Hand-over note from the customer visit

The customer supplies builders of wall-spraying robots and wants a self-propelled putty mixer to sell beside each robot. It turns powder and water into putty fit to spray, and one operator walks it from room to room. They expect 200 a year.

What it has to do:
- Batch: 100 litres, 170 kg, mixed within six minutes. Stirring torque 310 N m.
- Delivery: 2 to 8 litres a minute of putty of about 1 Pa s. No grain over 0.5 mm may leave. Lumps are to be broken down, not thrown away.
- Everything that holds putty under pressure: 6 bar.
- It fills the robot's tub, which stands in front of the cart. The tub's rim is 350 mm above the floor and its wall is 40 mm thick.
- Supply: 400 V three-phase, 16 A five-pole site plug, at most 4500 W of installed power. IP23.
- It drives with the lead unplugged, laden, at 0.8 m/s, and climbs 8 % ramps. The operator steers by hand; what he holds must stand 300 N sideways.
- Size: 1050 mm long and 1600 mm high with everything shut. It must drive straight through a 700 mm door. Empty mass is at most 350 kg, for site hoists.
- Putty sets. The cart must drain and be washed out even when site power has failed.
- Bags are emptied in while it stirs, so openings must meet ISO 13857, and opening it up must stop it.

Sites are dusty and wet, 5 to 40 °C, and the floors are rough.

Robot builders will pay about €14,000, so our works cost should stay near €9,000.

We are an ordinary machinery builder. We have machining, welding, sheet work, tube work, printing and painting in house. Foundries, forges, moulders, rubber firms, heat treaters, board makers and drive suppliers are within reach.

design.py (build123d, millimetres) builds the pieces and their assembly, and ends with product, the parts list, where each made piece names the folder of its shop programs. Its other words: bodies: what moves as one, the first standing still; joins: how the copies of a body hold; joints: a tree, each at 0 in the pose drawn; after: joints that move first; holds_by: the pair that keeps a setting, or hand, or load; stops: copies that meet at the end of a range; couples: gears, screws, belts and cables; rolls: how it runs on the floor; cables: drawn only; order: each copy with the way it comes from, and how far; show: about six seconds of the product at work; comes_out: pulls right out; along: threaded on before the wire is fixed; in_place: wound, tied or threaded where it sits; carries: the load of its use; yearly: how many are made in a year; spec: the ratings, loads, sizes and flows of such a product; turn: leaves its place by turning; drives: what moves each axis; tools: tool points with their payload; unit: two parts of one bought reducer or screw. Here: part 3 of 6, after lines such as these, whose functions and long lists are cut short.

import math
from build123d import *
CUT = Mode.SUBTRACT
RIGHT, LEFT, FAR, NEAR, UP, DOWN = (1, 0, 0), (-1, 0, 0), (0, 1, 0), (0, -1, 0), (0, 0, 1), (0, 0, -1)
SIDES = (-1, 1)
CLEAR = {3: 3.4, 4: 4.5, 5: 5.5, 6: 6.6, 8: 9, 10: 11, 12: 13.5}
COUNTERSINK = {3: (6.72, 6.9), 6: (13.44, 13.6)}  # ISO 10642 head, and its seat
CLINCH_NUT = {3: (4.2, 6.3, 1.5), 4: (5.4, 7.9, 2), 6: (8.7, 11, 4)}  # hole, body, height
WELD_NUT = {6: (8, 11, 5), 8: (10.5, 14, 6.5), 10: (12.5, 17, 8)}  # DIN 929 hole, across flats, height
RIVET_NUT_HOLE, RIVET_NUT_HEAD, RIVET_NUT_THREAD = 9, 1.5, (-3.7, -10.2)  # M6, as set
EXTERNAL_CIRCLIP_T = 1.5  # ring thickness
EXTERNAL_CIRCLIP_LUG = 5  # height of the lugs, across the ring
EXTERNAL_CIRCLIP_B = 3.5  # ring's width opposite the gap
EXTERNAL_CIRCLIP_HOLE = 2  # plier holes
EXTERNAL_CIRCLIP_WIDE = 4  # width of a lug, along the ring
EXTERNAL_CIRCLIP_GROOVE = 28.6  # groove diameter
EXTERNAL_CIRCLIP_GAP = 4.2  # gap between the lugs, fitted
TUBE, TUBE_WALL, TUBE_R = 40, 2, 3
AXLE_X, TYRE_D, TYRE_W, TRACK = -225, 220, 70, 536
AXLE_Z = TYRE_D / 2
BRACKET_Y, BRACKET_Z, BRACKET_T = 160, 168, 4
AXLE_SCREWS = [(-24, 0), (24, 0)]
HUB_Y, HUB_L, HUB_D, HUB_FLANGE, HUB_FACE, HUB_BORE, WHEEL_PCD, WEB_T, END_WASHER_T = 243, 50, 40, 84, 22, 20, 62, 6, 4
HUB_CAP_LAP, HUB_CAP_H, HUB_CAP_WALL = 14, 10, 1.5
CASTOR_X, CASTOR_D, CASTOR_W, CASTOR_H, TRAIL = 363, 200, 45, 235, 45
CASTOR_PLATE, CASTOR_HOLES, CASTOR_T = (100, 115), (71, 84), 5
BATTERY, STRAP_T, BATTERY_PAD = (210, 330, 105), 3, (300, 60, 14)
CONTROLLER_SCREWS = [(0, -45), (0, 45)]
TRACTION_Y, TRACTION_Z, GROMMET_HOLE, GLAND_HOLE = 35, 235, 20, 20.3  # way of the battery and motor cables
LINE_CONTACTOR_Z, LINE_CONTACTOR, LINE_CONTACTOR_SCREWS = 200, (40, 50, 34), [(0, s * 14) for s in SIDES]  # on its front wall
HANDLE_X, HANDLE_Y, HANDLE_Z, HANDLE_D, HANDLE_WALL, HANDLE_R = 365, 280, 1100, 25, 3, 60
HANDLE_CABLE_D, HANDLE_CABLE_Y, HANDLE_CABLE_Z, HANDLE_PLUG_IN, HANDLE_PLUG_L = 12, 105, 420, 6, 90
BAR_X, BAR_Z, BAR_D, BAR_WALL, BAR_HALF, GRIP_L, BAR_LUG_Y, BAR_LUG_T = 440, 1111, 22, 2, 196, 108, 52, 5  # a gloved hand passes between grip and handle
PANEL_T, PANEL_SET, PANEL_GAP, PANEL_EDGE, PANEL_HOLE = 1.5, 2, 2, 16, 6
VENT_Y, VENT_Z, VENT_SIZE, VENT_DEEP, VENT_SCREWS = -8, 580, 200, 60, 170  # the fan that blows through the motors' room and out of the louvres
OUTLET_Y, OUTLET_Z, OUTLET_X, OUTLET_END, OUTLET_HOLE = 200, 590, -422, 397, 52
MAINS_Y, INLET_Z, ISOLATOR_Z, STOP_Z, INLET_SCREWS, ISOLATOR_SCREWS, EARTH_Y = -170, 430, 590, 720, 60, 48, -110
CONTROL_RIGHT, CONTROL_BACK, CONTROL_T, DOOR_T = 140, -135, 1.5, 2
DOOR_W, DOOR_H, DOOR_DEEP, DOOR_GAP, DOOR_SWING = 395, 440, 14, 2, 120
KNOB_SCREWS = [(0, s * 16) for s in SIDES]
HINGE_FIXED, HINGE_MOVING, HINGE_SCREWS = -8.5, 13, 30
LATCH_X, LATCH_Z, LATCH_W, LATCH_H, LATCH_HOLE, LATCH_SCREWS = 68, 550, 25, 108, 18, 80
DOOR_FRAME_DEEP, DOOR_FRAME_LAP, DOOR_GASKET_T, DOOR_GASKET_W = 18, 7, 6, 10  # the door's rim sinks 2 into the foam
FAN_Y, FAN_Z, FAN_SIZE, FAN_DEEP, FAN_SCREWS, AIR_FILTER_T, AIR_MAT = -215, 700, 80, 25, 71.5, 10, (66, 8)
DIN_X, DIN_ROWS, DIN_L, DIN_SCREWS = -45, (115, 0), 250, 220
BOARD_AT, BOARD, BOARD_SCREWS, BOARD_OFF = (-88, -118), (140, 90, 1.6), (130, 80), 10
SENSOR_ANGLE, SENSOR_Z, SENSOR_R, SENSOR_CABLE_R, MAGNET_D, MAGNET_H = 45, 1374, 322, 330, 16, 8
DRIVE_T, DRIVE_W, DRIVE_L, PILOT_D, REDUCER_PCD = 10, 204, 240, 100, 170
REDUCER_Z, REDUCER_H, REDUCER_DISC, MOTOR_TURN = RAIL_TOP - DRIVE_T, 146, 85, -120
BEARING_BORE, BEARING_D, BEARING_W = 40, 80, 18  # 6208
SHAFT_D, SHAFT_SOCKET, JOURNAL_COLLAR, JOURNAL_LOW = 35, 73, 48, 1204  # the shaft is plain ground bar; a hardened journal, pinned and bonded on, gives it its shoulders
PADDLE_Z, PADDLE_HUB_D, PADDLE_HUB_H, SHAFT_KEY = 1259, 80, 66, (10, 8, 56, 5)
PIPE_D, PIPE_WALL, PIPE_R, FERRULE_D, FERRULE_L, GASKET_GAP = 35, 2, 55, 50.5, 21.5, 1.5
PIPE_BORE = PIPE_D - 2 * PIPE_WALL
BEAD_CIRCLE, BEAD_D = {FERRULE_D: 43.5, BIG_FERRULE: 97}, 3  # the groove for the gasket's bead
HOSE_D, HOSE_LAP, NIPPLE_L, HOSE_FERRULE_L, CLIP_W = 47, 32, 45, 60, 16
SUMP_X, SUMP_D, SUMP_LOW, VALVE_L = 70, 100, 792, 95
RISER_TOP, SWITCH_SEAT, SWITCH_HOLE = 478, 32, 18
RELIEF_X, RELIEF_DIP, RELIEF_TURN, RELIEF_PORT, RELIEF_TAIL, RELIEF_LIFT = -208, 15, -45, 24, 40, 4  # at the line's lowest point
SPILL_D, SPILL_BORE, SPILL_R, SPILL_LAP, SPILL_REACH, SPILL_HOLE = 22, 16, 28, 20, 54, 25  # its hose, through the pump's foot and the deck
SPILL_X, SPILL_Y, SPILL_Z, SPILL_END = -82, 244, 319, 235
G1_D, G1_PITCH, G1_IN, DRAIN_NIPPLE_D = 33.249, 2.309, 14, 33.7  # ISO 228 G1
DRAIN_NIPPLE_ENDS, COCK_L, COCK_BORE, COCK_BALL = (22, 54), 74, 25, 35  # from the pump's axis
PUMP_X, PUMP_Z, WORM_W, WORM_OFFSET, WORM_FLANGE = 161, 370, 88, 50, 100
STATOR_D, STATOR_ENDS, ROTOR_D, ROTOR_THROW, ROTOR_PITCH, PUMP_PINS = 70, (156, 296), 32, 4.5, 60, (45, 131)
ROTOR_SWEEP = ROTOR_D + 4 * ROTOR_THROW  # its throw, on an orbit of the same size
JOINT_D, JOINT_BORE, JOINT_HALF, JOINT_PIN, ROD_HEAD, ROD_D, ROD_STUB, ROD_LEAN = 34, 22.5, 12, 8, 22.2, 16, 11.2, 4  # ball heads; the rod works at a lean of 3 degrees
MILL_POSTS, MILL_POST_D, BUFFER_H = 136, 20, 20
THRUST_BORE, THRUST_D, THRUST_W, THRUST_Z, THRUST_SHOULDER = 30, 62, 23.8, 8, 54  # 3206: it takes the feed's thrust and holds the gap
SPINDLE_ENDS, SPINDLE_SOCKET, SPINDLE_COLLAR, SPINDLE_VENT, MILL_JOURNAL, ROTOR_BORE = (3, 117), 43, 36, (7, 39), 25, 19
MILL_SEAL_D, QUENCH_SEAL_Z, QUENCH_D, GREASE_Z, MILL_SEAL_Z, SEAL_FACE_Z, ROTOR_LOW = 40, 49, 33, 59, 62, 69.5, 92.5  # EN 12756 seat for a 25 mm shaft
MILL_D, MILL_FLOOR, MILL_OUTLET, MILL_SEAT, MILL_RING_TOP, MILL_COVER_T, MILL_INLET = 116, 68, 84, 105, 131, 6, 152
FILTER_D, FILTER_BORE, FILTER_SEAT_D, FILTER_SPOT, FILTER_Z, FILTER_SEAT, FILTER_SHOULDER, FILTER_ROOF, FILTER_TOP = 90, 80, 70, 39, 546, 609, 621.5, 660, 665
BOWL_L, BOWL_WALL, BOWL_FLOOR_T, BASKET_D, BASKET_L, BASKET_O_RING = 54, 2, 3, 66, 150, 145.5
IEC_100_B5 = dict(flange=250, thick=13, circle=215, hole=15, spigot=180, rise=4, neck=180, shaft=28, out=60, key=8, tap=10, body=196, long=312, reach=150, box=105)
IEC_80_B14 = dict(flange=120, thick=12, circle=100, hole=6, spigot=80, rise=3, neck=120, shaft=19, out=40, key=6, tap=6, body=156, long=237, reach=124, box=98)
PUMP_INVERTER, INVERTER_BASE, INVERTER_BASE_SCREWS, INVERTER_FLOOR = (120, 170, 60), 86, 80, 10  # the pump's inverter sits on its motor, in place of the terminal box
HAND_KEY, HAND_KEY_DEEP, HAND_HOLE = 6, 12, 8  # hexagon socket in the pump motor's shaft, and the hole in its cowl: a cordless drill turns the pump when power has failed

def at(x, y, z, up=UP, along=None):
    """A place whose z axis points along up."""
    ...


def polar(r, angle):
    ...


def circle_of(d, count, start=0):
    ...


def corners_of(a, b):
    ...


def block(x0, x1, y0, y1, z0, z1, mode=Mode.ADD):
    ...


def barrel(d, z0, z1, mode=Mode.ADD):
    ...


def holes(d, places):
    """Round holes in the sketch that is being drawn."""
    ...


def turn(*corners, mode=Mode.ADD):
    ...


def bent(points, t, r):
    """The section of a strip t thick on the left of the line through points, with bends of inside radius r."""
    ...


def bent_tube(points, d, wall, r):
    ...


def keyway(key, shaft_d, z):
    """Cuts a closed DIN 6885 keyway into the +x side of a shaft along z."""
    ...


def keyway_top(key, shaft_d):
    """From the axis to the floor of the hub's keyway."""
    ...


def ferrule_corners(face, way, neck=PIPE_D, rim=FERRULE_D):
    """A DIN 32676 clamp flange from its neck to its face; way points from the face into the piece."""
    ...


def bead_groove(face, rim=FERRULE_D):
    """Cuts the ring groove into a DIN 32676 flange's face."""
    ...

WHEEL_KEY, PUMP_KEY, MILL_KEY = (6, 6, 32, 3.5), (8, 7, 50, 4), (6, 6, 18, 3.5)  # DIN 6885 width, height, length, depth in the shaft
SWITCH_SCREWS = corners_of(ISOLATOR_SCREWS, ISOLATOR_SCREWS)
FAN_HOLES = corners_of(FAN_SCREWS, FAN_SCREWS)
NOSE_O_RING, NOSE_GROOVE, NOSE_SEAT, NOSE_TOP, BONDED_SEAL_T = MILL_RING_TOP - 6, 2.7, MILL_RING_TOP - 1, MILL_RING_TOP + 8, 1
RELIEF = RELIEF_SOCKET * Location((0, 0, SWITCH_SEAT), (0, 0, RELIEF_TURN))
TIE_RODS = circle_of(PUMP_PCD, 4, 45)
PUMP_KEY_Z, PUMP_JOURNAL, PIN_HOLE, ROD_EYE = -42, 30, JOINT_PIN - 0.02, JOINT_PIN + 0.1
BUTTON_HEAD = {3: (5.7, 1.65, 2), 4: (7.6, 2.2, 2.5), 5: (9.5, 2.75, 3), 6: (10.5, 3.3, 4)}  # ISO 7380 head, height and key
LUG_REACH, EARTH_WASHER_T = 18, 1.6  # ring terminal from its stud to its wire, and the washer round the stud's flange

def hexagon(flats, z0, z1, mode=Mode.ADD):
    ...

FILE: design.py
def make_lock_nut():
    with BuildPart() as nut:
        hexagon(13, 0, 6.8)
        turn((0, 6.8), (12.2, 6.8), (10.4, 9.2), (0, 9.2))
        Hole(4)
    return nut.part


def weld_nut(d):
    hole, flats, high = WELD_NUT[d]
    with BuildPart() as nut:
        hexagon(flats, 0, high)
        barrel(hole - 0.1, -0.8, 0)
        Hole(d / 2)
    return nut.part


def clinch_nut(d):
    shank, body, high = CLINCH_NUT[d]
    with BuildPart() as nut:
        turn((d, -0.9), (shank, -0.9), (shank, 0), (body, 0), (body, high), (d, high))
    return nut.part


def make_rivet_nut():
    start, end = RIVET_NUT_THREAD
    with BuildPart() as nut:
        turn((7.2, RIVET_NUT_HEAD), (13, RIVET_NUT_HEAD), (13, 0), (RIVET_NUT_HOLE, 0), (RIVET_NUT_HOLE, -TUBE_WALL), (12.2, -TUBE_WALL), (12.2, start), (8.9, start), (8.9, end, 0.4), (6, end), (6, start), (7.2, start))
    return nut.part


def make_earth_lug():
    with BuildPart() as lug:
        barrel(12, 0, 1)
        block(0, LUG_REACH, -2.5, 2.5, 0, 1)
        block(10, LUG_REACH, -2.5, 2.5, 1, 5)
        Hole(3.2)
    return lug.part


def washer(bore, d, t):
    with BuildPart() as ring:
        barrel(d, 0, t)
        Hole(bore / 2)
    return ring.part


def pin(d, z0, z1):
    with BuildPart() as dowel:
        turn((0, z0), (d, z0, d / 12), (d, z1, d / 12), (0, z1))
    return dowel.part


def weld_stud(d, length):
    with BuildPart() as stud:
        turn((0, 0), (d + 1, 0), (d + 1, 1), (d, 1), (d, length, 0.6), (0, length))
    return stud.part


def parallel_key(key):
    with BuildPart() as bar:
        with BuildSketch():
            SlotOverall(key[2], key[0])
        extrude(amount=key[1])
    return bar.part


def shaft_seal(bore, d):
    with BuildPart() as seal:
        turn((d, 0, 0.7), (d, 7, 0.7), (d - 5, 7), (d - 5, 2), (bore + 6, 2), (bore + 5, 6.6), (bore + 3, 6.6), (bore - 0.4, 5), (bore + 3, 2), (bore, 0.5), (bore + 3, 0))
    return seal.part


def make_face_seal_seat():
    with BuildPart() as seat:  # silicon carbide in a rubber cup, drawn in one
        turn((27, MILL_SEAL_Z), (MILL_SEAL_D, MILL_SEAL_Z, 0.7), (MILL_SEAL_D, MILL_FLOOR), (36, MILL_FLOOR), (36, SEAL_FACE_Z), (27, SEAL_FACE_Z))
    return seat.part


def make_face_seal_head():
    with BuildPart() as head:  # 30 long when free; face ring, bellows and spring drawn in one
        turn((28, SEAL_FACE_Z), (34, SEAL_FACE_Z), (34, SEAL_FACE_Z + 2), (41, SEAL_FACE_Z + 2, 1), (41, SEAL_FACE_Z + 8), (38, SEAL_FACE_Z + 9), (38, ROTOR_LOW - 4), (41, ROTOR_LOW - 3), (41, ROTOR_LOW, 0.5),
             (MILL_JOURNAL, ROTOR_LOW), (MILL_JOURNAL, ROTOR_LOW - 11), (28, ROTOR_LOW - 13))
    return head.part


def make_grease_nipple():
    with BuildPart() as nipple:  # DIN 71412 A
        turn((0, -5.5), (6, -5.5, 0.5), (6, 3), (4.8, 5.5), (6.5, 7.5), (6.5, 8.5), (4.5, 10.5), (0, 10.5))
        hexagon(7, 0, 3)
    return nipple.part


def grommet(t):
    with BuildPart() as ring:
        turn((13, 2, 0.5), (25, 2, 0.8), (25, 0), (GROMMET_HOLE, 0), (GROMMET_HOLE, -t), (22, -t), (22, -t - 0.5), (19, -t - 2.5), (13, -t - 2.5, 0.5))
    return ring.part


def make_outlet_grommet():
    bore = PIPE_D - 1
    with BuildPart() as ring:
        turn((bore, 2.5, 0.5), (OUTLET_HOLE + 4, 2.5, 1), (OUTLET_HOLE + 4, 0), (OUTLET_HOLE, 0), (OUTLET_HOLE, -PANEL_T), (OUTLET_HOLE + 3, -PANEL_T), (OUTLET_HOLE + 3, -2), (OUTLET_HOLE - 1, -5), (bore, -5, 0.5))
    return ring.part


def saddle(d, inner, outer):
    """A disc that is curved about the x axis between two radii."""
    with BuildPart() as disc:
        with BuildSketch(Plane.YZ):
            Circle(outer)
            Circle(inner, mode=CUT)
        extrude(amount=d, both=True)
        barrel(d, 0, 2 * outer, Mode.INTERSECT)
    return disc.part


def make_handle_grommet():
    outer, inner = HANDLE_D / 2, HANDLE_D / 2 - HANDLE_WALL
    with BuildPart() as ring:
        for layer in ((16, outer, outer + 1.2), (HANDLE_CABLE_D, inner, outer), (13.5, inner - 0.8, inner)):
            add(saddle(*layer))
        barrel(9, 0, HANDLE_D, CUT)
    return ring.part


def stop_pocket(inner, outer, z0, z1, swing):
    """Cuts the room in which a lug, 4 wide and on the x axis, turns through swing."""
    with BuildSketch(Plane.XY.offset(z0)) as room:
        Circle(outer)
        for angle, side in ((0, Align.MAX), (swing, Align.MIN)):
            with Locations(Rot(0, 0, angle) * Pos(0, -2 if side == Align.MAX else 2)):
                Rectangle(4 * outer, 2 * outer, align=(Align.CENTER, side), mode=CUT)
        Circle(inner, mode=CUT)
    extrude(room.sketch, amount=z1 - z0, mode=CUT)


def make_flange_nut():
    with BuildPart() as nut:
        hexagon(13, 0, 8)
        turn((0, 0), (17.9, 0), (17.9, 1.2), (12.8, 2.3), (0, 2.3))
        Hole(4)
    return nut.part


def countersunk_screw(d, length):
    head, key = COUNTERSINK[d][0], BUTTON_HEAD[d][2]
    with BuildPart() as screw:
        turn((0, -length), (d, -length, d / 10), (d, (d - head) / 2), (head, 0), (0, 0))
        hexagon(key, -0.37 * d, 0, CUT)
    return screw.part


def make_thumb_screw():
    with BuildPart() as screw:  # DIN 464, without its knurl
        turn((0, -8), (5, -8, 0.5), (5, 0), (10, 0), (10, 7.5), (20, 7.5, 0.5), (20, 11.5, 0.5), (0, 11.5))
    return screw.part


def make_standoff():
    with BuildPart() as post:
        hexagon(5.5, 0, BOARD_OFF)
        barrel(3, -6, 0)
        barrel(3, BOARD_OFF - 6, BOARD_OFF, CUT)
    return post.part


def make_bearing_inner():
    with BuildPart() as ring:
        turn((BEARING_BORE, 0, 1), (53, 0), (53, 4), (48, 8), (48, 10), (53, 14), (53, BEARING_W), (BEARING_BORE, BEARING_W, 1))
    return ring.part


def make_bearing_outer():
    with BuildPart() as ring:
        turn((53.4, 0.6), (67, 0.6), (67, 0), (BEARING_D, 0, 1), (BEARING_D, BEARING_W, 1), (67, BEARING_W), (67, BEARING_W - 0.6), (53.4, BEARING_W - 0.6), (53.4, 13.9), (48.4, 9.9), (48.4, 8.1), (53.4, 4.1))
    return ring.part


def ball_rows(land, floor):
    """The two tracks of the 3206, from below."""
    return [(d, THRUST_W / 2 + s * 5.5 + z) for s in SIDES for d, z in ((land, -3), (floor, -1), (floor, 1), (land, 3))]


def make_thrust_bearing_inner():
    with BuildPart() as ring:
        turn((THRUST_BORE, 0, 1), (40, 0), *ball_rows(40, 36), (40, THRUST_W), (THRUST_BORE, THRUST_W, 1))
    return ring.part


def make_thrust_bearing_outer():
    with BuildPart() as ring:
        turn((40.2, 0.6), (53, 0.6), (53, 0), (THRUST_D, 0, 1), (THRUST_D, THRUST_W, 1), (53, THRUST_W), (53, THRUST_W - 0.6), (40.2, THRUST_W - 0.6), *ball_rows(40.2, 36.2)[::-1])
    return ring.part


def make_external_circlip_ring():
    inner = EXTERNAL_CIRCLIP_GROOVE / 2  # it sits on the groove's floor
    across = EXTERNAL_CIRCLIP_GAP / 2 + EXTERNAL_CIRCLIP_WIDE / 2  # from the middle to a plier hole
    with BuildPart() as ring:
        with BuildSketch() as flat:
            with Locations((0, 0.2 * EXTERNAL_CIRCLIP_B)):
                Circle(inner + 0.8 * EXTERNAL_CIRCLIP_B)  # off centre: the ring thins towards its lugs
            with Locations((-across, -0.6 * inner), (across, -0.6 * inner)):
                Rectangle(EXTERNAL_CIRCLIP_WIDE, inner + EXTERNAL_CIRCLIP_LUG, align=(Align.CENTER, Align.MAX))
            Circle(inner + EXTERNAL_CIRCLIP_LUG, mode=Mode.INTERSECT)
            Circle(inner, mode=Mode.SUBTRACT)
            Rectangle(EXTERNAL_CIRCLIP_GAP, inner + 2 * EXTERNAL_CIRCLIP_LUG, align=(Align.CENTER, Align.MAX), mode=Mode.SUBTRACT)
            fillet(flat.vertices(), 0.15 * EXTERNAL_CIRCLIP_B)
            down = math.sqrt((inner + EXTERNAL_CIRCLIP_LUG - EXTERNAL_CIRCLIP_HOLE) ** 2 - across**2)
            with Locations((-across, -down), (across, -down)):
                Circle(EXTERNAL_CIRCLIP_HOLE / 2, mode=Mode.SUBTRACT)  # for the pliers
        extrude(amount=EXTERNAL_CIRCLIP_T)
    return ring.part


def o_ring(bore, cord):
    with BuildPart() as ring:
        Torus((bore + cord) / 2, cord / 2)
    return ring.part


def make_nose_seal_lip():
    with BuildPart() as lip:
        half = [(6.7, 0.2), (7.1, 0.65), (7.5, 0.65), (8.23, 0.5)]
        turn(*[(d, BONDED_SEAL_T / 2 + z) for d, z in half], *[(d, BONDED_SEAL_T / 2 - z) for d, z in half[::-1]])
    return lip.part


# Bought running gear

AXLE_END, AXLE_TUBE, AXLE_BODY, AXLE_MOTOR = 238, 76, 132, (-100, -15)
WHEEL_KEY_Z = HUB_Y + HUB_L / 2
RIM_D, RIM_W = 104, 52


def axle_pad(z):
    block(-36, 36, 0, BRACKET_Z - AXLE_Z, z - 27, z + 27)
    with Locations(*[at(x, 0, z, FAR) for x, _ in AXLE_SCREWS]):
        barrel(CLEAR[10], 0, BRACKET_Z - AXLE_Z, CUT)
        barrel(17, -AXLE_TUBE, 0, CUT)


def make_transaxle_case():
    with BuildPart() as case:
        turn((0, AXLE_MOTOR[1]), (AXLE_BODY, AXLE_MOTOR[1], 1), (AXLE_BODY, 38, 4), (AXLE_TUBE + 4, 38), (AXLE_TUBE, 44), (AXLE_TUBE, AXLE_END, 2), (0, AXLE_END))
        axle_pad(BRACKET_Y)
        barrel(25.2, -AXLE_END, AXLE_END, CUT)
    return case.part


def make_transaxle_motor():
    with BuildPart() as motor:
        turn((0, AXLE_MOTOR[0]), (AXLE_BODY, AXLE_MOTOR[0], 6), (AXLE_BODY, AXLE_MOTOR[1], 1), (0, AXLE_MOTOR[1]))
        block(0, AXLE_BODY / 2 + 14, -18, 18, -TRACTION_Y - 38, -TRACTION_Y + 14)  # terminals
        barrel(25.2, -AXLE_END, AXLE_END, CUT)
    return motor.part


def make_transaxle_brake():
    with BuildPart() as brake:
        turn((0, -128), (100, -128, 3), (100, AXLE_MOTOR[0]), (0, AXLE_MOTOR[0]))
        block(0, 78, -4, 4, -118, -112)  # hand release
        barrel(25.2, -AXLE_END, AXLE_END, CUT)
    return brake.part


def make_transaxle_tube():
    with BuildPart() as tube:
        turn((0, -AXLE_END), (AXLE_TUBE, -AXLE_END, 2), (AXLE_TUBE, -128), (0, -128))
        axle_pad(-BRACKET_Y)
        barrel(25.2, -AXLE_END, AXLE_END, CUT)
    return tube.part


def make_half_shaft():
    end = HUB_Y + HUB_L - 1
    with BuildPart() as shaft:
        turn((0, 2), (25, 2), (25, HUB_Y), (HUB_BORE - 0.02, HUB_Y), (HUB_BORE - 0.02, end, 0.5), (8, end), (8, end - 22), (0, end - 22))
        keyway(WHEEL_KEY, HUB_BORE, WHEEL_KEY_Z)
    return shaft.part


def make_rim():
    half = [(HUB_D, WEB_T / 2, 0.5), (RIM_D - 12, WEB_T / 2), (RIM_D - 8, RIM_W / 2 + 4), (122, RIM_W / 2 + 4, 1), (122, RIM_W / 2), (RIM_D, RIM_W / 2)]
    with BuildPart() as rim:
        turn(*half, *[(c[0], -c[1], *c[2:]) for c in half[::-1]])
        with Locations(*circle_of(WHEEL_PCD, 4, 45)):
            Hole(CLEAR[8] / 2)
    return rim.part

def make_hub_cap():
    bore, d = HUB_D - 0.15, HUB_D + 2 * HUB_CAP_WALL
    with BuildPart() as cap:
        turn((0, HUB_CAP_H), (bore, HUB_CAP_H), (bore, -HUB_CAP_LAP, 0.5), (d, -HUB_CAP_LAP), (d, HUB_CAP_H + HUB_CAP_WALL, 1), (0, HUB_CAP_H + HUB_CAP_WALL))
    return cap.part


def make_tyre():
    r, w, bead = TYRE_D / 2, TYRE_W / 2, RIM_W / 2
    with BuildPart() as tyre:
        with BuildSketch(Plane.XZ):
            with BuildLine():
                Polyline((62, -bead), (RIM_D / 2, -bead), (RIM_D / 2, bead), (62, bead))
                for s in SIDES:
                    ThreePointArc((62, s * bead), (82, s * w), (r - 8, s * (w - 7)))
                    ThreePointArc((r - 8, s * (w - 7)), (r - 2.5, s * (w - 13)), (r, s * (w - 22)))
                Line((r, 22 - w), (r, w - 22))
            make_face()
            with Locations(*[(r, s * 7) for s in SIDES]):
                Rectangle(7, 3, mode=CUT)
        revolve(axis=Axis.Z)
        with Locations(*[Rot(0, 0, 10 * k + 2.5 * s + 5) * Location((r, 0, s * 25), (0, -22 * s, 0)) for k in range(36) for s in SIDES]):
            Box(15, 4, 27, mode=CUT)  # shoulder grooves
    return tyre.part


CASTOR_AXLE = (-TRAIL, 0, CASTOR_D / 2 - CASTOR_H)
FORK_TOP, FORK_IN, FORK_T, PEDAL_PIN, PEDAL_SWING = -19, 54, 4, (-84, -29), 15


def make_castor_plate():
    with BuildPart() as plate:
        with BuildSketch():
            RectangleRounded(*CASTOR_PLATE, 8)
            holes(CLEAR[10], corners_of(*CASTOR_HOLES))
        extrude(amount=-CASTOR_T)
        turn((0, -CASTOR_T), (62, -CASTOR_T), (76, -11.8), (14, -11.8), (14, FORK_TOP - FORK_T - 0.2), (22, FORK_TOP - FORK_T - 0.2), (16, -27), (0, -27))  # upper race and king pin
    return plate.part


def make_castor_fork():
    x, _, z = CASTOR_AXLE
    with BuildPart() as fork:
        extrude(Plane.YZ * bent([(-FORK_IN / 2, z - 20), (-FORK_IN / 2, FORK_TOP - FORK_T), (FORK_IN / 2, FORK_TOP - FORK_T), (FORK_IN / 2, z - 20)], FORK_T, 5), amount=CASTOR_D, both=True)
        with BuildSketch(Plane.XZ) as side:
            Polygon((38, FORK_TOP), (PEDAL_PIN[0] - 8, FORK_TOP), (PEDAL_PIN[0] - 8, PEDAL_PIN[1] - 8), (-34, -48), (x - 20, z - 18), (x + 34, z - 18), (34, -90), align=None)
            fillet(side.vertices().filter_by(lambda v: v.Y < -45), 16)
        extrude(amount=CASTOR_D, both=True, mode=Mode.INTERSECT)
        block(-CASTOR_D, -42, -FORK_IN / 2, FORK_IN / 2, FORK_TOP - 12, 0, CUT)
        turn((0, FORK_TOP), (78, FORK_TOP), (76, -12), (0, -12))  # lower race
        barrel(14.3, FORK_TOP - FORK_T, 0, CUT)
        with Locations(at(*CASTOR_AXLE, FAR)):
            Cylinder(6, FORK_IN + 2)
            for s in SIDES:
                barrel(19, s * (FORK_IN / 2 + FORK_T), s * (FORK_IN / 2 + FORK_T + 6))
        with Locations(at(PEDAL_PIN[0], 0, PEDAL_PIN[1], FAR)):
            Cylinder(2.5, FORK_IN + 2)
    return fork.part


def make_castor_pedal():
    x, z = PEDAL_PIN
    with BuildPart() as pedal:
        extrude(Plane.XZ * bent([(x - 66, z + 7), (x - 42, z + 7), (x - 26, z - 4), (x, z - 4)], 3, 4), amount=FORK_IN / 2 - 0.3, both=True)
        with Locations(at(x, 0, z, FAR)):
            Cylinder(5, FORK_IN - 0.6)
            Cylinder(2.55, FORK_IN, mode=CUT)
        block(x - 33, x - 30, -15, 15, z - 21, z - 1)  # brake shoe
    return pedal.part


def make_castor_centre():
    half = [(12.2, FORK_IN / 2 - 0.2), (30, FORK_IN / 2 - 0.2), (34, 17), (126, 17), (132, CASTOR_W / 2 - 1), (136, CASTOR_W / 2 - 1)]
    with BuildPart() as centre:
        turn(*half, *[(d, -z) for d, z in half[::-1]])
    return centre.part


def make_castor_tyre():
    with BuildPart() as tyre:
        Cylinder(CASTOR_D / 2, CASTOR_W)
        fillet(tyre.edges().filter_by(GeomType.CIRCLE), 7)
        Hole(68)
    return tyre.part


def make_battery():
    with BuildPart() as pack:
        Box(*BATTERY, align=(Align.CENTER, Align.CENTER, Align.MIN))
        fillet(pack.edges().filter_by(Axis.Z), 8)
    return pack.part


def make_battery_pad():
    with BuildPart() as pad:  # squeezed by a quarter between the box and the battery
        Box(*BATTERY_PAD, align=(Align.CENTER, Align.CENTER, Align.MIN))
    return pad.part


CONTROLLER = (90, 110, 48)


def make_traction_controller():
    with BuildPart() as unit:
        Box(*CONTROLLER, align=(Align.CENTER, Align.CENTER, Align.MIN))
        chamfer(unit.edges().group_by(Axis.Z)[-1], 4)
        with Locations(*CONTROLLER_SCREWS):
            barrel(5, 0, 12, CUT)
    return unit.part


def make_line_contactor():
    with BuildPart() as unit:
        Box(*LINE_CONTACTOR, align=(Align.CENTER, Align.CENTER, Align.MIN))
        fillet(unit.edges().filter_by(Axis.Z), 3)
        with Locations(*LINE_CONTACTOR_SCREWS):
            barrel(4, 0, 8, CUT)
    return unit.part


GRIP_START, THROTTLE_SWING, POD_SCREW, POD_SEAT = BAR_HALF + 2 - GRIP_L, 70, 16, 14


def make_grip():
    with BuildPart() as grip:
        turn((BAR_D - 0.8, 0), (32, 0, 1), (32, 5), (28, 7), (28, GRIP_L + 2, 2), (0, GRIP_L + 2), (0, GRIP_L - 2), (BAR_D - 0.8, GRIP_L - 2))
    return grip.part


def make_throttle_housing():
    with BuildPart() as housing:
        turn((BAR_D, -22), (42, -22, 1), (42, -0.2, 1), (26.4, -0.2), (26.4, -4), (34, -4), (34, -8), (BAR_D, -8))
        stop_pocket(16, 19, -8, -4, THROTTLE_SWING)
    return housing.part


def make_throttle_grip():
    with BuildPart() as grip:
        turn((BAR_D + 0.3, -7.8), (33.6, -7.8), (33.6, -4.2), (26, -4.2), (26, 0), (32, 0, 1), (32, 5), (28, 7), (28, GRIP_L + 2, 2), (0, GRIP_L + 2), (0, GRIP_L - 1), (BAR_D + 0.3, GRIP_L - 1))
        block(15, 18.6, -2, 2, -7.8, -4.2)
    return grip.part


def make_switch_pod():
    with BuildPart() as pod:
        with BuildSketch():
            RectangleRounded(2 * BAR_LUG_Y - 16, 42, 6)
        extrude(amount=26)
        block(-50, 50, -30, 30, 0, 0.5, CUT)
        for x, d, high in ((-26, 20, 32), (26, 22, 34)):  # key switch and belly button
            with Locations((x, 0)):
                barrel(d, 26, high)
        block(-7, 7, -9, 9, 26, 29)  # direction rocker
        with Locations(at(0, 0, 0, RIGHT)):
            Cylinder(BAR_D / 2, 2 * BAR_LUG_Y, mode=CUT)
        with Locations(*[(0, s * POD_SCREW, 26) for s in SIDES]):
            CounterBoreHole(CLEAR[4] / 2, 3.8, 26 - POD_SEAT)
    return pod.part


def make_pod_strap():
    with BuildPart() as strap:
        with Locations(at(0, 0, 0, RIGHT)):
            Cylinder(BAR_D / 2 + 3, 60)
        block(-30, 30, -20, 20, -6, 0)
        block(-40, 40, -30, 30, -0.5, 30, CUT)
        with Locations(at(0, 0, 0, RIGHT)):
            Cylinder(BAR_D / 2, 60, mode=CUT)
        with Locations(*[(0, s * POD_SCREW) for s in SIDES]):
            Hole(2)
    return strap.part


# Bought drives; a motor's flange face lies on z = 0, its shaft points up and its terminal box to +y

PUMP_INVERTER_SCREWS = corners_of(INVERTER_BASE_SCREWS, INVERTER_BASE_SCREWS)
PUMP_INVERTER_ENTRIES = [(x, -PUMP_INVERTER[1] / 2 - 6, z) for x, z in ((-10, 20), (25, 38))]  # mains and control


def motor_entry(m):
    """Where the cable enters the terminal box, from the fan's side."""
    return 0, (m["reach"] + m["body"] / 2) / 2, -0.19 * m["body"] - m["thick"] - 1.12 * m["box"] - 6


def inverter_seat(m):
    """The middle of the terminal box's base."""
    return at(0, INVERTER_BASE, -0.19 * m["body"] - m["thick"] - 0.62 * m["box"], FAR)


def motor_housing(m, for_inverter=False):
    body, box = m["body"], m["box"]
    front, back = -0.19 * body - m["thick"], 0.4 * body - m["long"]
    with BuildPart() as housing:
        with BuildSketch(Plane.XY.offset(front)):
            Circle(0.44 * body)
            with PolarLocations(0.45 * body, 24):
                Rectangle(0.098 * body, 0.02 * body)
        extrude(amount=back - front)
        barrel(0.96 * body, front - 0.12 * body, front)
        barrel(0.96 * body, back, back + 6)
        barrel(m["neck"], front, 0)
        barrel(m["flange"], -m["thick"], 0)
        barrel(m["spigot"] - 0.02, 0, m["rise"])
        barrel(m["spigot"] - 24, 0, m["rise"], CUT)
        with Locations(*circle_of(m["circle"], 4, 45)):
            barrel(m["hole"], -m["thick"], 0, CUT)
        block(-box / 2, box / 2, 0.4 * body, INVERTER_BASE if for_inverter else m["reach"], front - 1.12 * box, front - 0.12 * box)
        if for_inverter:
            with Locations(*[inverter_seat(m) * Pos(x, y) for x, y in PUMP_INVERTER_SCREWS]):
                barrel(5, -12, 0, CUT)
        else:
            with Locations(motor_entry(m)):
                barrel(22, 0, 6)
        Hole(m["shaft"] / 2 + 3.1)
    return housing.part


def motor_cowl(m, hand_turned=False):
    body, low = m["body"], -m["long"]
    with BuildPart() as cowl:
        turn((0, low), (body, low, 0.04 * body), (body, low + 0.4 * body), (0.94 * body, low + 0.4 * body), (0.94 * body, low + 3, 0.025 * body), (0, low + 3))
        with BuildSketch(Plane.XY.offset(low)):
            for k in (0.36, 0.28, 0.2):
                Circle(body * (k + 0.02))
                Circle(body * (k - 0.02), mode=CUT)
            with PolarLocations(0, 3):
                Rectangle(body, 0.04 * body, mode=CUT)
        extrude(amount=3, mode=CUT)
        if hand_turned:
            barrel(HAND_HOLE, low, low + 3, CUT)
    return cowl.part


def motor_shaft(m, hand_turned=False):
    d, out, body, tap = m["shaft"], m["out"], m["body"], m["tap"]
    low = 0.12 * body - m["long"]
    with BuildPart() as shaft:
        turn((0, low), (0.2 * body, low), (0.2 * body, low + 0.16 * body), (d + 6, low + 0.16 * body), (d + 6, 0), (d - 0.02, 0), (d - 0.02, out, 1), (tap, out), (tap, out - 2.7 * tap), (0, out - 2.7 * tap))
        block(d / 4 + 1, d / 2 + m["key"] / 4 + 1, -m["key"] / 2, m["key"] / 2, 5, out - 5)
        with Locations((0, 0, low + 0.08 * body)):
            with PolarLocations(0.22 * body, 7):
                Box(0.28 * body, 3, 0.16 * body)  # fan
        if hand_turned:
            hexagon(HAND_KEY, low, low + HAND_KEY_DEEP, CUT)
    return shaft.part


def make_pump_inverter():
    w, h, deep = PUMP_INVERTER
    with BuildPart() as unit:
        with BuildSketch():
            RectangleRounded(w, h, 8)
        extrude(amount=deep)
        chamfer(unit.edges().group_by(Axis.Z)[-1], 3)
        with Locations(*[(x, y, deep) for x, y in PUMP_INVERTER_SCREWS]):
            CounterBoreHole(CLEAR[5] / 2, 5, deep - INVERTER_FLOOR)
        with Locations(*[at(*entry, FAR) for entry in PUMP_INVERTER_ENTRIES]):
            barrel(22, 0, 6)
    return unit.part


def motor_socket(m, depth):
    """Cuts the keyed bore that takes the motor's shaft, from z = 0 up."""
    barrel(m["shaft"], 0, depth, CUT)
    block(0, m["shaft"] / 2 + m["key"] / 4 + 1.3, -m["key"] / 2, m["key"] / 2, 0, depth, CUT)


def make_reducer_case():
    m, low = IEC_100_B5, -REDUCER_H
    with BuildPart() as case:
        turn((60.2, 4), (PILOT_D - 0.05, 4, 0.5), (PILOT_D - 0.05, 0), (200, 0, 1), (200, -14, 1), (140, -14), (140, -62), (184, -70), (184, -116), (196, low + 16), (m["flange"], low + 16, 1), (m["flange"], low, 1),
             (m["spigot"], low), (m["spigot"], low + 5), (45.2, low + 5), (45.2, -REDUCER_DISC - 0.2), (120.4, -REDUCER_DISC - 0.2), (120.4, -75.8), (60.2, -75.8))
        with Locations(*circle_of(REDUCER_PCD, 6, 30)):
            barrel(10, -14, 0, CUT)
        with Locations(*circle_of(m["circle"], 4, 45)):
            barrel(12, low, low + 16, CUT)
    return case.part


def make_reducer_output():
    with BuildPart() as output:
        turn((0, -REDUCER_DISC), (120, -REDUCER_DISC), (120, -76), (60, -76), (60, 1), (SHAFT_D, 1, 1), (SHAFT_D, -SHAFT_SOCKET), (0, -SHAFT_SOCKET))
        block(0, keyway_top(SHAFT_KEY, SHAFT_D), -SHAFT_KEY[0] / 2, SHAFT_KEY[0] / 2, -SHAFT_SOCKET, 1, CUT)
    return output.part


def make_reducer_input():
    with BuildPart() as bush:
        barrel(45, 0.2, REDUCER_H - REDUCER_DISC - 0.2)
        motor_socket(IEC_100_B5, REDUCER_H)
    return bush.part


WORM = at(WORM_OFFSET, WORM_FLANGE, -WORM_W / 2, NEAR, DOWN)  # the motor's place on the reducer


def make_worm_case():
    m = IEC_80_B14
    with BuildPart() as case:
        with BuildSketch():
            RectangleRounded(120, 120, 22)
        extrude(amount=-WORM_W)
        barrel(59.95, 0, 3)
        with Locations(WORM):
            barrel(66, 0, WORM_FLANGE + 60)
            barrel(m["flange"], 0, 10)
            barrel(m["spigot"], 0, 4, CUT)
            barrel(30.2, 0, WORM_FLANGE + 50.2, CUT)
            with Locations(*circle_of(m["circle"], 4, 45)):
                barrel(CLEAR[6], 0, 10, CUT)
        barrel(40.2, -WORM_W, 3, CUT)
        barrel(70, -WORM_W / 2 - 12.2, -WORM_W / 2 + 12.2, CUT)
        with Locations(*TIE_RODS):
            barrel(8, -14, 0, CUT)
            barrel(8, -WORM_W, 14 - WORM_W, CUT)
    return case.part


def make_worm_wheel():
    with BuildPart() as wheel:
        barrel(40, -WORM_W, 3)
        barrel(69, -WORM_W / 2 - 12, -WORM_W / 2 + 12)
        Hole(12.5)
        block(0, keyway_top(PUMP_KEY, 25), -PUMP_KEY[0] / 2, PUMP_KEY[0] / 2, -WORM_W, 3, CUT)
    return wheel.part


def make_worm():
    with BuildPart() as worm:
        barrel(30, 0.2, WORM_FLANGE + 50)
        motor_socket(IEC_80_B14, 42)
    return worm.part


def make_pump_stator():
    bore, start, end = ROTOR_SWEEP, STATOR_ENDS[0] - 0.5, STATOR_ENDS[1] + 0.5  # the tie rods squeeze its rubber ends
    with BuildPart() as stator:  # the round envelope of its two-start helix
        turn((bore, start, 1), (STATOR_D, start, 1), (STATOR_D, end, 1), (bore, end, 1))
    return stator.part


def make_pump_rotor():
    pin_z = PUMP_PINS[1]
    start = pin_z + 21
    length, steps = STATOR_ENDS[1] - start, 16
    with BuildPart() as rotor:
        for k in range(steps + 1):
            with BuildSketch(Plane.XY.offset(start + k * length / steps)):
                with Locations(polar(ROTOR_THROW, 360 * k * length / steps / ROTOR_PITCH)):
                    Circle(ROTOR_D / 2)
        loft()
        turn((0, pin_z + JOINT_HALF), (JOINT_BORE, pin_z + JOINT_HALF), (JOINT_BORE, pin_z - JOINT_HALF, 0.5), (JOINT_D, pin_z - JOINT_HALF, 0.5), (JOINT_D, start - 5), (22, start), (0, start))
        with Locations(at(0, 0, pin_z, RIGHT)):
            Cylinder(PIN_HOLE / 2, 40, mode=CUT)
    return rotor.part


def make_joint_boot():
    with BuildPart() as boot:
        turn((32.4, -7), (37, -7), (37, 14), (19.5, 22), (19.5, 27), (15.2, 27), (15.2, 21), (32.4, 13))
    return boot.part


def make_valve_body():
    half = VALVE_L / 2
    with BuildPart() as body:
        turn((PIPE_BORE, -half), *ferrule_corners(-half, 1)[::-1], (PIPE_D, -27), (64, -27, 4), (64, 27, 4), (PIPE_D, 27), *ferrule_corners(half, -1), (PIPE_BORE, half))
        with Locations(at(0, 0, 0, NEAR)):
            barrel(36, 20, 50)
            barrel(12.2, 0, 50, CUT)
        Sphere(25.05, mode=CUT)
        for s in SIDES:
            bead_groove(s * half)
    return body.part


def make_valve_ball():
    with BuildPart() as ball:
        Sphere(25)
        with Locations(at(0, 0, 0, NEAR)):
            barrel(12, 20, 64)
        with Locations(at(0, 0, 0, RIGHT)):
            Cylinder(PIPE_BORE / 2, 60, mode=CUT)
    return ball.part


def make_valve_actuator():
    with BuildPart() as actuator:
        with BuildSketch(Plane.XZ.offset(50)):
            RectangleRounded(62, 84, 10)
        extrude(amount=68)
        with Locations(at(0, 0, 0, NEAR)):
            barrel(12.2, 50, 118, CUT)
    return actuator.part


def make_valve_lever():
    with BuildPart() as lever:  # on the actuator's output shaft: declutched, it opens the valve without power
        with Locations(at(0, 0, 0, NEAR)):
            barrel(12, 64, 119)
        with BuildSketch(Plane.XZ.offset(118.2)):
            with Locations((-24, 0)):
                SlotCenterToCenter(48, 22)
        extrude(amount=10)
    return lever.part


def make_drain_nipple():
    start, end = DRAIN_NIPPLE_ENDS
    with BuildPart() as nipple:
        turn((27.3, start), (DRAIN_NIPPLE_D, start), (DRAIN_NIPPLE_D, end - G1_IN - 3), (G1_D, end - G1_IN - 2), (G1_D, end, 1), (27.3, end))
    return nipple.part


def make_cock_body():
    half = COCK_L / 2
    with BuildPart() as body:
        turn((0, -20), (44, -20, 3), (44, 20, 3), (0, 20))
        for low in (-half, 20):
            hexagon(40, low, low + half - 20)
        with Locations(at(0, 0, 0, RIGHT)):
            barrel(20, 0, 34)
            barrel(10.2, 0, 34, CUT)
        Hole(COCK_BORE / 2)
        Sphere(COCK_BALL / 2 + 0.05, rotation=(0, 0, 90), mode=CUT)
        for s in SIDES:
            barrel(G1_D, s * half, s * (half - G1_IN - 2), CUT)
    return body.part


def make_cock_ball():
    with BuildPart() as ball:  # with its stem and wing handle
        Sphere(COCK_BALL / 2, rotation=(0, 0, 180))
        with Locations(at(0, 0, 0, RIGHT)):
            barrel(10, 14, 36)
            barrel(18, 34.2, 44)
        block(36, 50, -22, 22, -3, 3)
        with Locations(at(0, 0, 0, FAR)):
            Cylinder(COCK_BORE / 2, COCK_BALL, mode=CUT)
    return ball.part


def make_relief_body():
    with BuildPart() as body:  # its seat lies at the pipe's wall, so no putty stands before it
        turn((0, -14), (20, -14, 1), (20, 0), (26, 0), (26, 10), (32, 10, 1), (32, 38, 2), (26, 38), (26, 54, 1), (0, 54))
        hexagon(27, 0, 10)
        with Locations(at(0, 0, RELIEF_PORT, RIGHT)):
            barrel(SPILL_BORE, 0, RELIEF_TAIL)
            barrel(SPILL_BORE - 3, 0, RELIEF_TAIL, CUT)
        turn((0, -14), (11, -14), (11, -12), (16, -12), (16, 32), (6.1, 32), (6.1, 39), (18, 39), (18, 43 + RELIEF_LIFT), (6.1, 43 + RELIEF_LIFT), (6.1, 54), (0, 54), mode=CUT)
    return body.part


def make_relief_plunger():
    with BuildPart() as plunger:  # poppet, lift stop collar and pull knob, without the spring
        turn((0, -12), (12.5, -12), (12.5, -10), (6, -7), (6, 40), (17, 40), (17, 43), (6, 43), (6, 57), (22, 57, 1), (22, 62, 1), (0, 62))
    return plunger.part


def make_spill_hose():
    start, corner = ((RELIEF * Pos(reach, 0, RELIEF_PORT)).position for reach in (RELIEF_TAIL - SPILL_LAP, SPILL_REACH))
    return bent_tube([start, corner, (SPILL_X, corner.Y, corner.Z), (SPILL_X, corner.Y, SPILL_END)], SPILL_D, (SPILL_D - SPILL_BORE) / 2 + 0.2, SPILL_R)


def make_spill_clip():
    band = SPILL_D - 0.6
    with BuildPart() as clip:  # as pinched
        barrel(band + 1.2, -3.5, 3.5)
        block(0, band / 2 + 3.5, -3, 3, -3.5, 3.5)
        Hole(band / 2)
    return clip.part


def ferrule(neck, bore, rim):
    with BuildPart() as flanged:
        turn((bore, 0), *ferrule_corners(0, 1, neck, rim)[::-1], (neck, FERRULE_L), (bore, FERRULE_L))
        bead_groove(0, rim)
    return flanged.part


def hose_tail(end):
    return [(PIPE_D, end - 10), (PIPE_D + 2, end - 9), (PIPE_D + 2, end - 6), (PIPE_D - 2, end), (PIPE_BORE, end)]


def make_hose_ferrule():
    with BuildPart() as liner:
        turn((PIPE_BORE, 0), *ferrule_corners(0, 1)[::-1], *hose_tail(HOSE_FERRULE_L))
        bead_groove(0)
    return liner.part


def make_return_bend():
    with BuildPart() as bend:
        with BuildSketch():
            Circle(PIPE_D / 2)
            Circle(PIPE_BORE / 2, mode=CUT)
        revolve(axis=Axis((-PIPE_R, 0, 0), NEAR), revolution_arc=180)
    return bend.part


def make_hose_nipple():
    with BuildPart() as nipple:
        turn((PIPE_BORE, 0), (PIPE_D, 0), *hose_tail(NIPPLE_L))
    return nipple.part


def hose(low, top):
    with BuildPart() as length:
        barrel(HOSE_D, low, top)
        barrel(PIPE_D - 0.8, low, top, CUT)
    return length.part


def make_hose_clip():
    band = HOSE_D - 1
    with BuildPart() as clip:  # as drawn tight, its bolt and bridge in one with the band
        barrel(band + 2, -CLIP_W / 2, CLIP_W / 2)
        block(band / 2 - 2, band / 2 + 9, -12, 12, -5, 5)
        with Locations(at(band / 2 + 5, 0, 0, FAR)):
            barrel(6, -18, 12)
            barrel(10, 12, 18)
        barrel(band, -CLIP_W, CLIP_W, CUT)
    return clip.part


def make_switch_socket():
    with BuildPart() as socket:
        barrel(28, 0, SWITCH_SEAT)
        Hole(10)
        with Locations(at(0, 0, 0, FAR)):
            Cylinder(PIPE_D / 2 + 0.1, PIPE_D, mode=CUT)
    return socket.part


def make_pressure_switch():
    with BuildPart() as switch:
        turn((0, -14), (20, -14, 1), (20, 0), (26, 0), (26, 52, 2), (0, 52))
        hexagon(27, 0, 10)
    return switch.part


def clamp_gasket(bore, rim):
    with BuildPart() as gasket:
        barrel(rim + 2, -0.6 * GASKET_GAP, 0.6 * GASKET_GAP)
        Hole(bore / 2)
        with Locations(*[(0, 0, s * 0.6 * GASKET_GAP) for s in SIDES]):
            Torus(BEAD_CIRCLE[rim] / 2, BEAD_D / 2 - 0.1)
    return gasket.part


def clamp_jaw(rim, side):
    """One jaw of a hinged clamp, on that side of the x axis; the jaw toward +y carries the wing screw."""
    lip, edge = rim - 10.5, GASKET_GAP / 2 + 2.85
    deep = edge + 5.25 * math.tan(math.radians(20))
    with BuildPart() as jaw:
        block(-rim / 2 - 16, rim / 2 + 20, -7, 7, -6, 6)  # hinge and screw lugs
        barrel(rim + 4, -8, 8, CUT)
        turn((lip, -8), (rim + 13, -8, 2), (rim + 13, 8, 2), (lip, 8), (lip, deep), (rim, edge), (rim + 2, edge), (rim + 2, -edge), (rim, -edge), (lip, -deep))
        block(-rim, rim, 0, -side * rim, -8, 8, CUT)
        with Locations(at(rim / 2 + 14, 0, 0, FAR)):
            if side > 0:
                barrel(6, -9, 0)
                barrel(10, 0, 20)
                block(-7, 7, -1.5, 1.5, 16, 32)
            else:
                barrel(6, -7, 0, CUT)
    return jaw.part


def make_filter_element():
    collar, fit, floor = BASKET_L - 12, FILTER_SEAT_D - 0.2, FILTER_SEAT_D - 3.2
    low, high = (BASKET_O_RING + s * NOSE_GROOVE / 2 for s in SIDES)
    with BuildPart() as element:  # the flow runs from inside out, and presses it on the bowl's floor
        turn((0, 0), (BASKET_D, 0, 1), (BASKET_D, collar), (fit, collar), (fit, low), (floor, low), (floor, high), (fit, high), (fit, BASKET_L, 0.7), (BASKET_D - 3, BASKET_L), (BASKET_D - 3, 1.5), (0, 1.5))
        with Locations((0, 0, collar / 2)):
            with PolarLocations(BASKET_D / 2 - 1, 12):
                Box(6, 13, collar - 12, mode=CUT)  # windows of the cage, without its mesh
    return element.part


def make_buffer_plate():
    with BuildPart() as plate:
        turn((0, 2), (29.4, 2), (29.4, 0), (8, 0), (8, -13, 0.8), (0, -13))
    return plate.part


def make_buffer_rubber():
    with BuildPart() as rubber:
        barrel(30, 2, BUFFER_H - 2)
    return rubber.part


# Bought fittings


def piano_leaf(side):
    with BuildPart() as leaf:
        block(side * 2.4, side * 16, -120, 120, 0, 1)
        for k in range(12):
            if (k % 2 == 0) == (side > 0):
                with Locations(at(0, 20 * k - 110, 2.25, FAR)):
                    Cylinder(2.25, 19.8)
                block(0, side * 3, 20 * k - 119.9, 20 * k - 100.1, 0, 1)
        with Locations(at(0, 0, 2.25, FAR)):
            Cylinder(1.25 if side > 0 else 1.3, 240, mode=Mode.ADD if side > 0 else CUT)
    return leaf.part


def hinge_screw_holes(x):
    with Locations(*[at(x, 3, s * HINGE_SCREWS / 2, FAR) for s in SIDES]):
        Cylinder(CLEAR[4] / 2, 2, mode=CUT)


def make_hinge_fixed_leaf():
    with BuildPart() as leaf:
        block(-14, -4.2, 2, 4, -21, 21)
        block(-8.5, 0, 2, 4, -7.2, 7.2, CUT)
        for s in SIDES:
            barrel(8, s * 7.2, s * 21)
            block(-5, 0, 2, 4, s * 7.2, s * 21)
        barrel(4, -21, 21)
        hinge_screw_holes(HINGE_FIXED)
    return leaf.part


def make_hinge_moving_leaf():
    with BuildPart() as leaf:
        block(4.2, 20, 2, 4, -21, 21)
        barrel(8, -7, 7)
        block(0, 5, 2, 4, -7, 7)
        with Locations(Rot(0, 0, DOOR_SWING)):
            block(-7, 0, 1, 4, -6, 6)  # stop
        barrel(4.1, -7, 7, CUT)
        hinge_screw_holes(HINGE_MOVING)
    return leaf.part


CAM_Z = -DOOR_FRAME_DEEP - DOOR_T - 0.1


def make_latch_body():
    with BuildPart() as body:
        with BuildSketch():
            RectangleRounded(LATCH_W, LATCH_H, 8)
        extrude(amount=7)
        barrel(LATCH_HOLE - 0.2, CAM_Z + 0.2, 0)
        Hole(5.05)
        stop_pocket(0.1, 10.5, 4, 7, 90)
        with Locations(*[(0, s * LATCH_SCREWS / 2) for s in SIDES]):
            barrel(4, 0, 6, CUT)
    return body.part


def make_latch_lever():
    with BuildPart() as lever:
        with BuildSketch(Plane.XY.offset(7.1)):
            RectangleRounded(LATCH_W - 6, LATCH_H - 10, 7)
        extrude(amount=6)
        chamfer(lever.edges().group_by(Axis.Z)[-1], 2)
        barrel(10, CAM_Z, 8)
        block(0, 9.5, -2, 2, 4.2, 8)
        block(-3.5, 3.5, -3.5, 3.5, CAM_Z - 2.8, CAM_Z)
        barrel(5, CAM_Z - 3, CAM_Z + 8, CUT)
    return lever.part


def make_latch_cam():
    with BuildPart() as cam:
        with BuildSketch(Plane.XY.offset(CAM_Z)):
            with Locations((13, 0)):
                SlotOverall(46, 18)
            Rectangle(7.1, 7.1, mode=CUT)
        extrude(amount=-3)
        for amount, taper in ((-0.5, 0), (2.5, 66)):  # the ramp draws the door into its gasket
            with BuildSketch(Plane.XY.offset(CAM_Z - 2.5)):
                with Locations((39, 0)):
                    SlotOverall(50, 18)
            extrude(amount=amount, taper=taper)
    return cam.part



BUTTON_DEEP, BUTTON_TRAVEL, STOP_DEEP, STOP_TRAVEL, ISOLATOR_DEEP, KNOB_SWING = 36, 2, 46, 5, 50, 300
MODULES = {"Power supply": (0, 40, 90, 80), "Safety relay": (0, 23, 90, 80), "Breaker": (0, 72, 85, 72), "Contactor": (0, 45, 78, 78),
           "Mill starter": (1, 45, 80, 78), "Phase relay": (1, 35, 80, 70), "Pump breaker": (1, 54, 80, 72), "Valve relay": (1, 16, 76, 66), "Terminal strip": (1, 80, 56, 62)}  # rail, width, height, depth
RAILS = (["Power supply", "Safety relay", "Breaker", "Contactor", "Contactor"], ["Mill starter", "Phase relay", "Pump breaker", "Valve relay", "Terminal strip"])
MODULE_AT = [(name, DIN_X - DIN_L / 2 + 6 + sum(MODULES[n][1] + 1 for n in row[:k]) + MODULES[name][1] / 2, y) for row, y in zip(RAILS, DIN_ROWS) for k, name in enumerate(row)]


def make_button_body():
    with BuildPart() as body:
        turn((0, -BUTTON_DEEP), (19, -BUTTON_DEEP), (19, -14), (22, -14), (22, 0), (25, 0), (25, 1), (23.5, 2), (19.2, 2), (19.2, 0.6), (21.2, 0.6), (21.2, -4), (0, -4))
    return body.part


def make_button_cap():
    with BuildPart() as cap:
        turn((0, BUTTON_TRAVEL - 4), (21, BUTTON_TRAVEL - 4), (21, 0.6), (19, 0.6), (19, 2.2, 0.4), (0, 2.2))
    return cap.part


def make_potentiometer():
    with BuildPart() as pot:
        turn((0, -DOOR_T - 8.5), (16.5, -DOOR_T - 8.5), (16.5, -DOOR_T), (7, -DOOR_T), (7, 5), (6.1, 5), (6.1, -5), (9, -5), (9, -7), (0, -7))
        with BuildSketch(Plane.XY.offset(-DOOR_T)):
            SlotOverall(2 * KNOB_SCREWS[1][1] + 9, 12, rotation=90)
            holes(6.1, [(0, 0)])
            holes(3, KNOB_SCREWS)
        extrude(amount=-3)
    return pot.part


def make_potentiometer_spindle():
    with BuildPart() as spindle:
        turn((0, -6.9), (8.8, -6.9), (8.8, -5.1), (6, -5.1), (6, 13), (0, 13))
        block(1.5, 4, -4, 4, 6, 13, CUT)
    return spindle.part


def make_knob():
    with BuildPart() as knob:
        turn((0, 15), (12, 15, 1), (13, 3), (8, 3), (8, 5.5), (5.96, 5.5), (5.96, 13), (0, 13))
        block(1.5, 3.2, -3, 3, 6, 13)
    return knob.part


def make_stop_body():
    with BuildPart() as body:
        turn((0, -20), (22, -20), (22, 0), (29.5, 0), (29.5, 11, 1), (12.2, 11), (12.2, 8), (17, 8), (17, 5 - STOP_TRAVEL), (0, 5 - STOP_TRAVEL))
    return body.part


def make_stop_head():
    with BuildPart() as head:
        turn((0, 5), (16.6, 5), (16.6, 8), (12, 8), (12, 20), (26, 20), (40, 27), (40, 35, 3), (0, 39))
    return head.part


def make_stop_contacts():
    with BuildPart() as contacts:
        block(-15, 15, -19, 19, -STOP_DEEP, -14)
        barrel(22, -20, -14, CUT)
    return contacts.part


def make_isolator_plate():
    with BuildPart() as plate:
        with BuildSketch():
            RectangleRounded(64, 64, 4)
            holes(CLEAR[4], corners_of(ISOLATOR_SCREWS, ISOLATOR_SCREWS))
        extrude(amount=6)
        turn((0, 0), (16, 0), (16, 2.2), (10.2, 2.2), (10.2, 6), (0, 6), mode=CUT)
        stop_pocket(0.1, 14, 3.5, 6, 90)
    return plate.part


def make_isolator_knob():
    with BuildPart() as knob:
        turn((0, 0.1), (15.6, 0.1), (15.6, 2), (10, 2), (10, 6.1), (38, 6.1), (38, 12, 1), (0, 12))
        block(-5, 5, -20, 22, 12, 30)
        block(0, 13, -2, 2, 3.7, 7)
    return knob.part


def switch_body(wall):
    with BuildPart() as body:
        with BuildSketch(Plane.XY.offset(-wall)):
            RectangleRounded(58, 58, 4)
        extrude(amount=wall - ISOLATOR_DEEP)
        with Locations(*SWITCH_SCREWS):
            barrel(4, -14, 0, CUT)
    return body.part


def make_mains_inlet():
    with BuildPart() as inlet:  # IEC 60309, 16 A, 3P+N+E
        with BuildSketch():
            RectangleRounded(75, 75, 6)
            holes(CLEAR[4], corners_of(INLET_SCREWS, INLET_SCREWS))
        extrude(amount=5)
        turn((0, -36), (56, -36), (56, 5), (60, 5), (60, 42), (54, 42), (54, 6), (0, 6))
        with Locations(*circle_of(26.5, 5, 270)):
            barrel(5, 6, 38)
    return inlet.part


def make_gland():
    with BuildPart() as gland:
        hexagon(25, 0, 7)
        turn((0, -10), (20, -10, 0.7), (20, 0), (22, 7), (24, 10), (24, 27, 4), (0, 27))
        Hole(5.8)
    return gland.part


def make_lid_sensor():
    return pin(12, -9, 31)


def make_lid_magnet():
    with BuildPart() as magnet:
        turn((5.2, 0), (MAGNET_D, 0), (MAGNET_D, MAGNET_H, 0.5), (4, MAGNET_H), (4, 1.5), (5.2, 1.5))
    return magnet.part


def fan_frame(size, deep, screws):
    with BuildPart() as frame:
        with BuildSketch():
            RectangleRounded(size, size, 4)
            holes(size - 3.6, [(0, 0)])
            holes(4, corners_of(screws, screws))
        extrude(amount=deep)
        barrel(0.44 * size, 0, 3)
        with Locations((0, 0, 1.5)):
            with PolarLocations(0, 2):
                Box(size - 2, 4, 3)
        barrel(3, 3, deep - 7)
    return frame.part


def make_cabinet_fan_frame():
    with BuildPart() as frame:
        add(fan_frame(VENT_SIZE, VENT_DEEP, VENT_SCREWS))
        with BuildSketch(Plane.XY.offset(VENT_DEEP)):  # finger guard
            for r in range(90, 0, -10):
                Circle(r + 1)
                Circle(r - 1, mode=CUT)
            Rectangle(VENT_SIZE, 3)
            Rectangle(3, VENT_SIZE)
        extrude(amount=2)
    return frame.part


def fan_rotor(size, deep):
    root, tip = 0.2 * size, 0.45 * size
    with BuildPart() as rotor:
        barrel(0.44 * size, 4, deep - 2)
        with Locations(*[Rot(0, 0, 360 * k / 7) * Location(((root + tip) / 2, 0, deep - 0.11 * size - 2.5), (40, 0, 0)) for k in range(7)]):
            Box(tip - root, size / 4, 1.2)
        barrel(3.1, 4, deep - 6.8, CUT)
    return rotor.part


def make_air_mat():
    with BuildPart() as mat:
        with BuildSketch():
            RectangleRounded(AIR_MAT[0], AIR_MAT[0], 12)
        extrude(amount=AIR_MAT[1])
    return mat.part


def make_air_filter():
    with BuildPart() as frame:
        with BuildSketch():
            RectangleRounded(FAN_SIZE + 4, FAN_SIZE + 4, 5)
            holes(CLEAR[4], FAN_HOLES)
            with GridLocations(11, 0, 5, 1):
                SlotOverall(58, 9, rotation=90, mode=CUT)
        extrude(amount=AIR_FILTER_T)
        add(make_air_mat(), mode=CUT)
    return frame.part


def make_din_rail():
    half = [(17.5, 6.5), (13.5, 6.5), (13.5, 0)]
    with BuildPart() as rail:  # EN 60715, 35 x 7.5
        extrude(Plane.YZ * bent([(-y, z) for y, z in half] + half[::-1], 1, 0.8), amount=DIN_L / 2, both=True)
        with Locations(*[(s * DIN_SCREWS / 2, 0) for s in SIDES]):
            Hole(CLEAR[4] / 2)
    return rail.part
